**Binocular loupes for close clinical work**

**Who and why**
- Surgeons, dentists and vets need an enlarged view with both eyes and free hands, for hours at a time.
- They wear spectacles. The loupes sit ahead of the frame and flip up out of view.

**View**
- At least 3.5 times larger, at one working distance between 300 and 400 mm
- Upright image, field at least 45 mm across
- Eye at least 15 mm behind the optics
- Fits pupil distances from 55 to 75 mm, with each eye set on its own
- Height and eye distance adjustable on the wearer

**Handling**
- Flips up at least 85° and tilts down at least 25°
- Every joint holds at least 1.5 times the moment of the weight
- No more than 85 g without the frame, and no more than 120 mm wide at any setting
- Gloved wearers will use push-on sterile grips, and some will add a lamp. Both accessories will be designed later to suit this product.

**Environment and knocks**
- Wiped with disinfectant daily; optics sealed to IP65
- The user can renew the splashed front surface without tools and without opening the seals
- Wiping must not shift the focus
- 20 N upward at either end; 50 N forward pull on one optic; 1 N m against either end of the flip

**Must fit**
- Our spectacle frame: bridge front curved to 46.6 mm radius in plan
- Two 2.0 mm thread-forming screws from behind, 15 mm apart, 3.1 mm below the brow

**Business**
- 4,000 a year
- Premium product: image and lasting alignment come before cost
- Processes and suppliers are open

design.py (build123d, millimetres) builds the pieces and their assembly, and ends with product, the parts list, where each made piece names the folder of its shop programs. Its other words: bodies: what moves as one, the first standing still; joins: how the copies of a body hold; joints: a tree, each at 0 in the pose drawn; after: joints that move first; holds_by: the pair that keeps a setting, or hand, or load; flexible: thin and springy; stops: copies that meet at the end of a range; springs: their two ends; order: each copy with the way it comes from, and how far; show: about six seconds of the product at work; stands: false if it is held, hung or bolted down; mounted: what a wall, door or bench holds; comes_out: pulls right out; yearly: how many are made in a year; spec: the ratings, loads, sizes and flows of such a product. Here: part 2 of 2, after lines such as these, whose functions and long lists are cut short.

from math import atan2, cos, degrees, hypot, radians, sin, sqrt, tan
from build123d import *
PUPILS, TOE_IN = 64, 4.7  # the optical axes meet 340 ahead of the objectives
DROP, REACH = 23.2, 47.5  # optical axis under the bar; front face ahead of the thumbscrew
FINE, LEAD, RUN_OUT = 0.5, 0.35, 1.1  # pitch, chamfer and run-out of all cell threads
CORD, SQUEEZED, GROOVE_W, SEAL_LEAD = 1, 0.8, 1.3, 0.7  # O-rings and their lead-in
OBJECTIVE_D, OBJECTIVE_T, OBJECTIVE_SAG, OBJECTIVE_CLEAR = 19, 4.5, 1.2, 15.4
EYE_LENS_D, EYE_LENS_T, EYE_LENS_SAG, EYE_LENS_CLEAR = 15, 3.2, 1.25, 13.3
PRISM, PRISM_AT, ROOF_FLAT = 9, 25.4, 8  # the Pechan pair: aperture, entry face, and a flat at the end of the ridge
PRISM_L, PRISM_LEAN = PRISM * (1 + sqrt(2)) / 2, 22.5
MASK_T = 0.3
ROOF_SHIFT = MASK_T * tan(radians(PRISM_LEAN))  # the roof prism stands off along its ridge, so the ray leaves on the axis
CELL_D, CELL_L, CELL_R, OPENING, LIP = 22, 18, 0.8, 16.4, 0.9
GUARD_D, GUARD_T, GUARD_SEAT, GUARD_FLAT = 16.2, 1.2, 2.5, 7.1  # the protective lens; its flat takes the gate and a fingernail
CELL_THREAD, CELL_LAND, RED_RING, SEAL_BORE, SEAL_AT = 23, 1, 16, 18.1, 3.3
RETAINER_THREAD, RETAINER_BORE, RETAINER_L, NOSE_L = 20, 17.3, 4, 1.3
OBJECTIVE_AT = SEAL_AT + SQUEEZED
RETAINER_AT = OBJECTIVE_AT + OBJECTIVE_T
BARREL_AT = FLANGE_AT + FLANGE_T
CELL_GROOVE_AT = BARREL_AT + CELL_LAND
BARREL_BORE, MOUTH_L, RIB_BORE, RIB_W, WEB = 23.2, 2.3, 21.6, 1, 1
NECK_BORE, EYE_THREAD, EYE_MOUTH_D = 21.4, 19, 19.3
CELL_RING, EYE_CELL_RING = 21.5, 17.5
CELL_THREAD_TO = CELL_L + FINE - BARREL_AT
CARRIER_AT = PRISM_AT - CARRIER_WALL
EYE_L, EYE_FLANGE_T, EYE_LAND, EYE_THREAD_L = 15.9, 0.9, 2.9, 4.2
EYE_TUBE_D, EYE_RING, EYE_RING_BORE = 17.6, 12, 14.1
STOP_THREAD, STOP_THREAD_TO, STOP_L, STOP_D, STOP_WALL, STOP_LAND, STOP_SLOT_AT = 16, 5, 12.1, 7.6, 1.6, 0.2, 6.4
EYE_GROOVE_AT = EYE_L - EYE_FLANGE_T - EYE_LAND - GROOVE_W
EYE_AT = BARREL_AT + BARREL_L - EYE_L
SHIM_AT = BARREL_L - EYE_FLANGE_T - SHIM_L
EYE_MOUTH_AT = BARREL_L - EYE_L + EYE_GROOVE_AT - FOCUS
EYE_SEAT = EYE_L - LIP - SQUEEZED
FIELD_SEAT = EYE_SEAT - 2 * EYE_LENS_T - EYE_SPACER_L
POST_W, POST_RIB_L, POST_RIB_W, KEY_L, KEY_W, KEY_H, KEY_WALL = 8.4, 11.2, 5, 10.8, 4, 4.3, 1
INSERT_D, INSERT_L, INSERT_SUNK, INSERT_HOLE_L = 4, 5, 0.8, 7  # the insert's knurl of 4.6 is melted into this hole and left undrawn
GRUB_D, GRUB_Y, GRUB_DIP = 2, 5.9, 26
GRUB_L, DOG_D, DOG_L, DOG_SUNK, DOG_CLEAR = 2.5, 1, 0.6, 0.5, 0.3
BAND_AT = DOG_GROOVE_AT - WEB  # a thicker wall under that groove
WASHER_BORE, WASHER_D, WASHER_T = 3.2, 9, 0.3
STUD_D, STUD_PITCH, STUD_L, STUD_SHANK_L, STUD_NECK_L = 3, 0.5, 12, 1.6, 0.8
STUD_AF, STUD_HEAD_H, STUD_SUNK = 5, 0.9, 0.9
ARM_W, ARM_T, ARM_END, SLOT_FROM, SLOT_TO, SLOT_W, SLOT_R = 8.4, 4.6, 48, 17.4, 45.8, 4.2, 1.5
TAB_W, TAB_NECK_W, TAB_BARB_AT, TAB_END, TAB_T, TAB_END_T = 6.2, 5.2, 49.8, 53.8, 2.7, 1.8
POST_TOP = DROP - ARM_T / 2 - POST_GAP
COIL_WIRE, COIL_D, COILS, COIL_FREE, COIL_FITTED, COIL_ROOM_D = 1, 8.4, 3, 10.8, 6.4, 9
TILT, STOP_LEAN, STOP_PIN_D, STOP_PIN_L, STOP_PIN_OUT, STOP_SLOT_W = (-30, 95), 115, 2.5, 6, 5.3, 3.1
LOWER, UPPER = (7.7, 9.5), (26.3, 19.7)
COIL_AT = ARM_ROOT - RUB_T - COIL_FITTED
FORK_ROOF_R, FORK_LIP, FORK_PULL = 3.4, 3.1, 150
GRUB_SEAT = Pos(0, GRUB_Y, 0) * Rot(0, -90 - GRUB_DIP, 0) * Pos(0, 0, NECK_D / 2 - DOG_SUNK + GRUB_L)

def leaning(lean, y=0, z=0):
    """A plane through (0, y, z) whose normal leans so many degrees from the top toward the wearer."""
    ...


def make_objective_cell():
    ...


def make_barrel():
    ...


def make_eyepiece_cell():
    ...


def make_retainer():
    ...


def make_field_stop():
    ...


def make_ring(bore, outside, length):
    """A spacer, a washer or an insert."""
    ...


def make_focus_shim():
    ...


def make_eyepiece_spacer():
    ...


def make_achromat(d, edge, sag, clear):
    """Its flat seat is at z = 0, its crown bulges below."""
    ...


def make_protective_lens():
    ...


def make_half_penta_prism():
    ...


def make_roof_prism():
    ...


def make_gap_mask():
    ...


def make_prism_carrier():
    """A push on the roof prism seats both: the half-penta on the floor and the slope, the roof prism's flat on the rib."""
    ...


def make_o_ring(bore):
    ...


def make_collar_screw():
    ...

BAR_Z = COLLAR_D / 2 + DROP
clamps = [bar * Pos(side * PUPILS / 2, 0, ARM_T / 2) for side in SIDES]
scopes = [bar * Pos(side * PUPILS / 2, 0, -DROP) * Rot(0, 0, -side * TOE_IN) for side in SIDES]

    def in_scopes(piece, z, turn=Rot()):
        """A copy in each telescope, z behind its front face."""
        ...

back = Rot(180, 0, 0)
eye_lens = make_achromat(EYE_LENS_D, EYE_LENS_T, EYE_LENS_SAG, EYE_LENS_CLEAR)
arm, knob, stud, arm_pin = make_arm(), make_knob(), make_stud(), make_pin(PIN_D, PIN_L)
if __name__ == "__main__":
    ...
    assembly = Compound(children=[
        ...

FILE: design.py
        *[scope * Pos(0, 0, POST_TOP - INSERT_SUNK) * make_ring(STUD_D, INSERT_D, -INSERT_L) for scope in scopes],  # Insert
        *[scope * GRUB_SEAT * make_collar_screw() for scope in scopes],  # Collar screw
        *[at * make_ring(WASHER_BORE, WASHER_D, WASHER_T) for at in clamps],  # Knob washer
        *[at * Pos(0, 0, WASHER_T) * knob for at in clamps],  # Knob

        *[at * Pos(0, 0, WASHER_T + STUD_SUNK) * stud for at in clamps],  # Stud
        *in_scopes(make_barrel(), BARREL_AT),  # Barrel
        *in_scopes(make_objective_cell(), 0),  # Objective cell
        *in_scopes(make_o_ring(RED_RING), LIP + GROOVE_W / 2),  # Red ring
        *in_scopes(make_protective_lens(), GUARD_SEAT - GUARD_T),  # Protective lens
        *in_scopes(make_o_ring(RED_RING), SEAL_AT + SQUEEZED / 2),  # Objective seal
        *in_scopes(make_achromat(OBJECTIVE_D, OBJECTIVE_T, OBJECTIVE_SAG, OBJECTIVE_CLEAR), OBJECTIVE_AT),  # Objective
        *in_scopes(make_retainer(), RETAINER_AT),  # Retainer
        *in_scopes(make_o_ring(CELL_RING), CELL_GROOVE_AT + GROOVE_W / 2),  # Objective cell seal
        *in_scopes(make_prism_carrier(), CARRIER_AT),  # Prism carrier
        *in_scopes(make_half_penta_prism(), PRISM_AT),  # Half-penta prism
        *in_scopes(make_gap_mask(), PRISM_AT + PRISM_L / 2, Pos(0, (PRISM - PRISM_L) / 2, 0) * Rot(-45, 0, 0)),  # Gap mask
        *in_scopes(make_roof_prism(), PRISM_AT + MASK_T, Pos(0, ROOF_SHIFT, 0)),  # Roof prism
        *in_scopes(make_field_stop(), EYE_AT + FIELD_SEAT, back),  # Field stop
        *in_scopes(eye_lens, EYE_AT + FIELD_SEAT + EYE_LENS_T, back),  # Eyepiece lens
        *in_scopes(make_eyepiece_spacer(), EYE_AT + FIELD_SEAT + EYE_LENS_T),  # Eyepiece spacer
        *in_scopes(eye_lens, EYE_AT + EYE_SEAT - EYE_LENS_T),  # Eyepiece lens
        *in_scopes(make_o_ring(EYE_RING), EYE_AT + EYE_SEAT + SQUEEZED / 2),  # Eye lens seal
        *in_scopes(make_eyepiece_cell(), EYE_AT),  # Eyepiece cell
        *in_scopes(make_focus_shim(), BARREL_AT + SHIM_AT),  # Focus shim
        *in_scopes(make_o_ring(EYE_CELL_RING), EYE_AT + EYE_GROOVE_AT + GROOVE_W / 2),  # Eyepiece cell seal
    ])

GREY, COATED, BLACK, MATT = "#d2d2cf plastic", "#c4c6c6 matt paint", "#141414 matt black anodised", "matt black paint"
NYLON, ALUMINIUM = "PA6-GF30", "aluminium 6061-T6"
MAGNESIUM = "magnesium AZ80A-T5"  # barrels and cells are a third lighter in it; plasma-oxidised, then lacquered outside
POLYESTER = "PBT-GF30"  # arms and collars keep their size and strength in damp air
STAINLESS = "stainless steel 304"
SWING, LIFT, UNSCREW = (-107.5, 125), (-120, 74), (0, 11 * 360)
SHIFT = (SLOT_FROM + (KEY_L - PUPILS) / 2, SLOT_TO - (KEY_L + PUPILS) / 2)


def made(name, material, finish, **more):
    return {name: {"folder": name.lower().replace(" ", "_"), "material": material, "finish": finish, **more}}


def glass(name):
    return {"bought": name, "material": "glass", "finish": "clear"}


def stainless(name):
    return {"bought": name, "material": "stainless steel 303", "finish": "stainless steel"}


def thread(male, d, start, end, pitch=FINE):
    return {"male": male, "d": d, "pitch": pitch, "from": [0, 0, start], "to": [0, 0, end]}


def put(copy, way=None, travel=30):
    return {"put": [copy], "from": list(way), "travel": travel} if way else {"put": [copy]}


def rearward(side):
    return Vector(0, 1, 0).rotate(Axis.Z, -side * TOE_IN)

def telescope_steps(n, side, name):
    """Builds one telescope, clamps its collar under the arm, and sets it into that collar."""
    grub = Vector(-cos(radians(GRUB_DIP)), 0, -sin(radians(GRUB_DIP))).rotate(Axis.Z, -side * TOE_IN)
    rear, front, up = rearward(side), -rearward(side), (0, 0, 1)
    groups = {
        "prisms": [put(f"Prism carrier-{n}"), *[put(f"{p}-{n}", rear) for p in ("Half-penta prism", "Gap mask", "Roof prism")]],
        "objective": [put(f"Objective cell-{n}"), *[put(f"{p}-{n}", rear) for p in (
            "Objective seal", "Objective", "Retainer", "Objective cell seal")], put(f"Red ring-{n}", front)],
        "eyepiece": [put(f"Eyepiece cell-{n}"), *[put(p, front) for p in (
            f"Eye lens seal-{n}", f"Eyepiece lens-{n + 2}", f"Eyepiece spacer-{n}", f"Eyepiece lens-{n}", f"Field stop-{n}",
            f"Focus shim-{n}", f"Eyepiece cell seal-{n}")]],
        "collar": [put(f"{name.title()} collar-1"), put(f"Insert-{n}", up)],
        "thumbscrew": [put(f"Stud-{n}"), put(f"Knob-{n}", up)],
        "telescope": [put(f"Barrel-{n}"), put(f"@{name} prisms", front), put(f"@{name} objective", front), put(f"@{name} eyepiece", rear)]}
    return [*[{"group": f"{name} {group}", "steps": steps} for group, steps in groups.items()],
            put(f"@{name} collar", (0, 0, -1)), put(f"Knob washer-{n}", up), put(f"@{name} thumbscrew", up),
            put(f"@{name} telescope", front), put(f"Collar screw-{n}", grub), put(f"Protective lens-{n}", front)]


def hinge_steps(n, fork, way):
    """The knuckle stands still while its washers are loose: the fork is pushed over them, and bolted."""
    left, right = (-1, 0, 0), (1, 0, 0)
    return [put(f"Hinge washer-{n}", right), put(f"Friction washer-{n}", right), put(f"Hinge shim-{n}", left),
            put(fork, way), put(f"Hinge nut-{n}", right), put(f"Hinge screw-{n}", left)]


IN_TELESCOPE = ["Insert", "Collar screw", "Knob washer", "Barrel", "Objective cell", "Red ring", "Objective seal", "Objective",
                "Retainer", "Objective cell seal", "Prism carrier", "Half-penta prism", "Gap mask", "Roof prism", "Field stop",
                "Eyepiece lens", "Eyepiece spacer", "Eye lens seal", "Eyepiece cell", "Focus shim", "Eyepiece cell seal"]
ON_KNUCKLE = ["Hinge washer", "Friction washer", "Hinge shim"]
PAIR = [(1, -1, "left"), (2, 1, "right")]
FORK_WAY = leaning(FORK_PULL).z_dir

product = {
    "name": "Prismatic binocular loupes",
    "yearly": 4000,
    "pieces": {
        **made("Bracket", NYLON, GREY), **made("Link", NYLON, GREY), **made("Hub", NYLON, GREY), **made("Arm", POLYESTER, GREY),
        **made("Left collar", POLYESTER, GREY), **made("Right collar", POLYESTER, GREY),
        **made("Core", "aluminium 7075-T6", "grey hard anodised aluminium"),
        **made("Knob", "PA6", "#3c464d plastic"),
        **made("Stud", STAINLESS, "stainless steel"), **made("Friction washer", STAINLESS, "stainless steel"),
        **made("Flip spring", STAINLESS, "stainless steel"), **made("Keyed washer", STAINLESS, "stainless steel"),
        **made("Barrel", MAGNESIUM, COATED, inside=MATT, threads=[
            thread(False, CELL_THREAD, MOUTH_L, CELL_THREAD_TO), thread(False, EYE_THREAD, BAND_AT, EYE_MOUTH_AT)]),
        **made("Objective cell", MAGNESIUM, COATED, inside=MATT, threads=[
            thread(True, CELL_THREAD, CELL_GROOVE_AT + GROOVE_W, CELL_L), thread(False, RETAINER_THREAD, RETAINER_AT + FINE, CELL_L)]),
        **made("Eyepiece cell", MAGNESIUM, COATED, inside=MATT, threads=[
            thread(True, EYE_THREAD, EYE_GROOVE_AT - EYE_THREAD_L, EYE_GROOVE_AT), thread(False, STOP_THREAD, 0, FIELD_SEAT - FINE)]),
        **made("Retainer", ALUMINIUM, BLACK, threads=[thread(True, RETAINER_THREAD, NOSE_L, RETAINER_L)]),
        **made("Field stop", ALUMINIUM, BLACK, threads=[thread(True, STOP_THREAD, NOSE_L, STOP_THREAD_TO)]),
        **made("Focus shim", ALUMINIUM, BLACK), **made("Eyepiece spacer", ALUMINIUM, BLACK),
        **made("Prism carrier", "PC-ABS", "black plastic"),
        **made("Gap mask", "aluminium 5052-H32", BLACK),
        **made("Protective lens", "PC", "clear"),
        "Objective": glass("coated achromat 19, f 44 within 1 %"),
        "Eyepiece lens": glass("coated achromat 15, f 30 within 1 %"),
        "Half-penta prism": glass("half-penta prism 9, BaK4, mirrored"),
        "Roof prism": glass("Schmidt roof prism 9, BaK4"),
        "Red ring": {"bought": "ORING 16x1", "material": "silicone", "finish": "#d2451e rubber"},
        "Objective seal": {"bought": "ORING 16x1", "material": "rubber EPDM"},
        "Objective cell seal": {"bought": "ORING 21.5x1", "material": "rubber EPDM"},
        "Eyepiece cell seal": {"bought": "ORING 17.5x1", "material": "rubber EPDM"},
        "Eye lens seal": {"bought": "ORING 12x1", "material": "rubber EPDM"},
        "Hinge screw": {"bought": "ISO7045 M2x16", "finish": "stainless steel"},
        "Hinge nut": {"bought": "ISO10511 M2", "finish": "stainless steel"},

        "Hinge washer": {"bought": "disc spring 6.35 x 3.2 x 0.34, free height 0.51, 1270 N/mm", "flexible": True,
                         "material": "stainless spring steel 301", "finish": "stainless steel"},
        "Hinge shim": stainless("shim ring 4 x 6 x 0.3"),
        "Bar washer": stainless("DIN 988 shim ring 5 x 10 x 0.5"),
        "Stop pin": stainless("DIN 1473 grooved pin 2.5 x 6"),
        "Arm pin": stainless("DIN 1473 grooved pin 2 x 8"),
        "Collar screw": {**stainless("ISO 4028 dog-point set screw M2 x 2.5"), "threads": [thread(True, GRUB_D, 0, DOG_L - GRUB_L, 0.4)]},
        "Insert": {"bought": "INSERT M3x5"},
        "Knob washer": {"bought": "PTFE washer 3.2 x 9 x 0.3", "material": "PTFE", "finish": "white plastic"},
    },
    # The knob washers lie loose on their studs once these are undone
    "bodies": {
        "bracket": ["Bracket-1", "Hinge screw-1", "Hinge nut-1"],
        "link": ["Link-1", "Hinge screw-2", "Hinge nut-2", *[f"{p}-1" for p in ON_KNUCKLE]],
        "hub": ["Hub-1", "Flip spring-1", "Keyed washer-1", *[f"{p}-2" for p in ON_KNUCKLE]],
        "bar": ["Core-1", "Stop pin-1", "Bar washer-1", *[f"{p}-{n}" for p in ("Arm", "Arm pin") for n in (1, 2)]],
        **{f"{name} telescope": [f"{name.title()} collar-1", f"Eyepiece lens-{n + 2}", *[f"{p}-{n}" for p in IN_TELESCOPE]] for n, _, name in PAIR},
        **{f"{name} thumbscrew": [f"Knob-{n}", f"Stud-{n}"] for n, _, name in PAIR},
        **{f"{name} protective lens": [f"Protective lens-{n}"] for n, _, name in PAIR},
    },
    # The inserts are melted in; cells, rings and collar screws are locked with removable thread lacquer
    "joins": [["Stop pin-1", "Core-1", "press"], *[join for n, _, name in PAIR for join in (
        [f"Arm pin-{n}", "Core-1", "press"], [f"Arm pin-{n}", f"Arm-{n}", "press"], [f"Insert-{n}", f"{name.title()} collar-1", "press"],
        [f"Knob-{n}", f"Stud-{n}", "overmould"], [f"Prism carrier-{n}", f"Barrel-{n}", "glue"], [f"Roof prism-{n}", f"Prism carrier-{n}", "glue"],
        [f"Half-penta prism-{n}", f"Prism carrier-{n}", "glue"], [f"Gap mask-{n}", f"Roof prism-{n}", "glue"],
        [f"Barrel-{n}", f"{name.title()} collar-1", "glue"])]],
    "joints": [
        {"name": "swing", "type": "hinge", "on": "bracket", "moves": "link", "at": [0, UPPER[0], BAR_Z + UPPER[1]], "axis": [-1, 0, 0],
         "range": SWING, "holds_by": ["Friction washer-1", "Bracket-1"]},
        {"name": "lift", "type": "hinge", "on": "link", "moves": "hub", "at": [0, LOWER[0], BAR_Z + LOWER[1]], "axis": [-1, 0, 0],
         "range": LIFT, "holds_by": ["Friction washer-2", "Link-1"]},
        {"name": "flip", "type": "hinge", "on": "hub", "moves": "bar", "at": [0, 0, BAR_Z], "axis": [-1, 0, 0],
         "range": TILT, "holds_by": ["Bar washer-1", "Hub-1"]},
        *[{"name": f"{name} pupil", "type": "slide", "on": "bar", "moves": f"{name} telescope", "at": [side * PUPILS / 2, 0, BAR_Z],
           "axis": [side, 0, 0], "range": SHIFT, "after": {f"{name} clamp": 180}, "holds_by": [f"Knob washer-{n}", f"Arm-{n}"]}
          for n, side, name in PAIR],
        *[{"name": f"{name} clamp", "type": "screw", "on": f"{name} telescope", "moves": f"{name} thumbscrew", "at": [side * PUPILS / 2, 0, BAR_Z],
           "axis": [0, 0, 1], "pitch": STUD_PITCH, "range": UNSCREW, "comes_out": True} for n, side, name in PAIR],
        *[{"name": f"{name} lens", "type": "slide", "on": f"{name} telescope", "moves": f"{name} protective lens",
           "at": Vector(side * PUPILS / 2, 0, BAR_Z - DROP) - rearward(side) * REACH, "axis": -rearward(side), "range": (0, 2 * GUARD_SEAT),
           "comes_out": True, "holds_by": [f"Red ring-{n}", f"Protective lens-{n}"]} for n, side, name in PAIR],
    ],
    "springs": [{"copy": "Flip spring-1", "from": ["hub", [COIL_AT, 0, BAR_Z]], "to": ["hub", [COIL_AT + COIL_FITTED, 0, BAR_Z]]}],
    "stops": [*[{"joint": "swing", "at": at, "between": ["Link-1", "Bracket-1"]} for at in SWING],
              *[{"joint": "lift", "at": at, "between": ["Hub-1", "Link-1"]} for at in LIFT],
              *[{"joint": "flip", "at": at, "between": ["Stop pin-1", "Hub-1"]} for at in TILT],
              *[{"joint": f"{name} pupil", "at": at, "between": [f"{name.title()} collar-1", f"Arm-{n}"]} for n, _, name in PAIR for at in SHIFT]],
    "order": [
        put("Hub-1"), put("Core-1", (1, 0, 0)), put("Stop pin-1", leaning(STOP_LEAN).z_dir), put("Flip spring-1", (1, 0, 0)),
        *[step for (n, side, _), washer in zip(PAIR, ("Bar washer-1", "Keyed washer-1")) for step in (
            put(washer, (side, 0, 0)), put(f"Arm-{n}", (side, 0, 0)), put(f"Arm pin-{n}", (0, -1, 0)))],
        *hinge_steps(2, "Link-1", -FORK_WAY), *hinge_steps(1, "Bracket-1", (0, 1, 0)),
        *[step for each in PAIR for step in telescope_steps(*each)],
    ],
    "show": [
        {"move": {"left clamp": 360, "right clamp": 360}, "seconds": 0.6},
        {"move": {"left pupil": 6, "right pupil": 6}, "seconds": 0.7},
        {"move": {"left pupil": -4, "right pupil": -4}, "seconds": 0.8},
        {"move": {"left clamp": 0, "right clamp": 0}, "seconds": 0.6},
        {"move": {"swing": -15, "lift": 15, "flip": -25}, "seconds": 1},
        {"move": {"swing": 20, "lift": 0, "flip": 75}, "seconds": 1.3},
        {"move": {"swing": 0, "flip": 0}, "seconds": 1},
    ],
    "stands": False,
    "mounted": ["Bracket-1"],
    # The IP number holds for the telescopes only, and the hinges slip to their stops under these loads
    "spec": {"size": [2 * TAB_END, None, None], "grams": 85, "ip": 65, "loads": [
        {"joint": "flip", "newton_metres": 1},
        {"on": "Arm-2", "newtons": 20, "way": [0, 0, 1], "at": [TAB_BARB_AT, 0, BAR_Z]},
        {"on": "Barrel-1", "newtons": 50, "way": [0, -1, 0]}]},
}
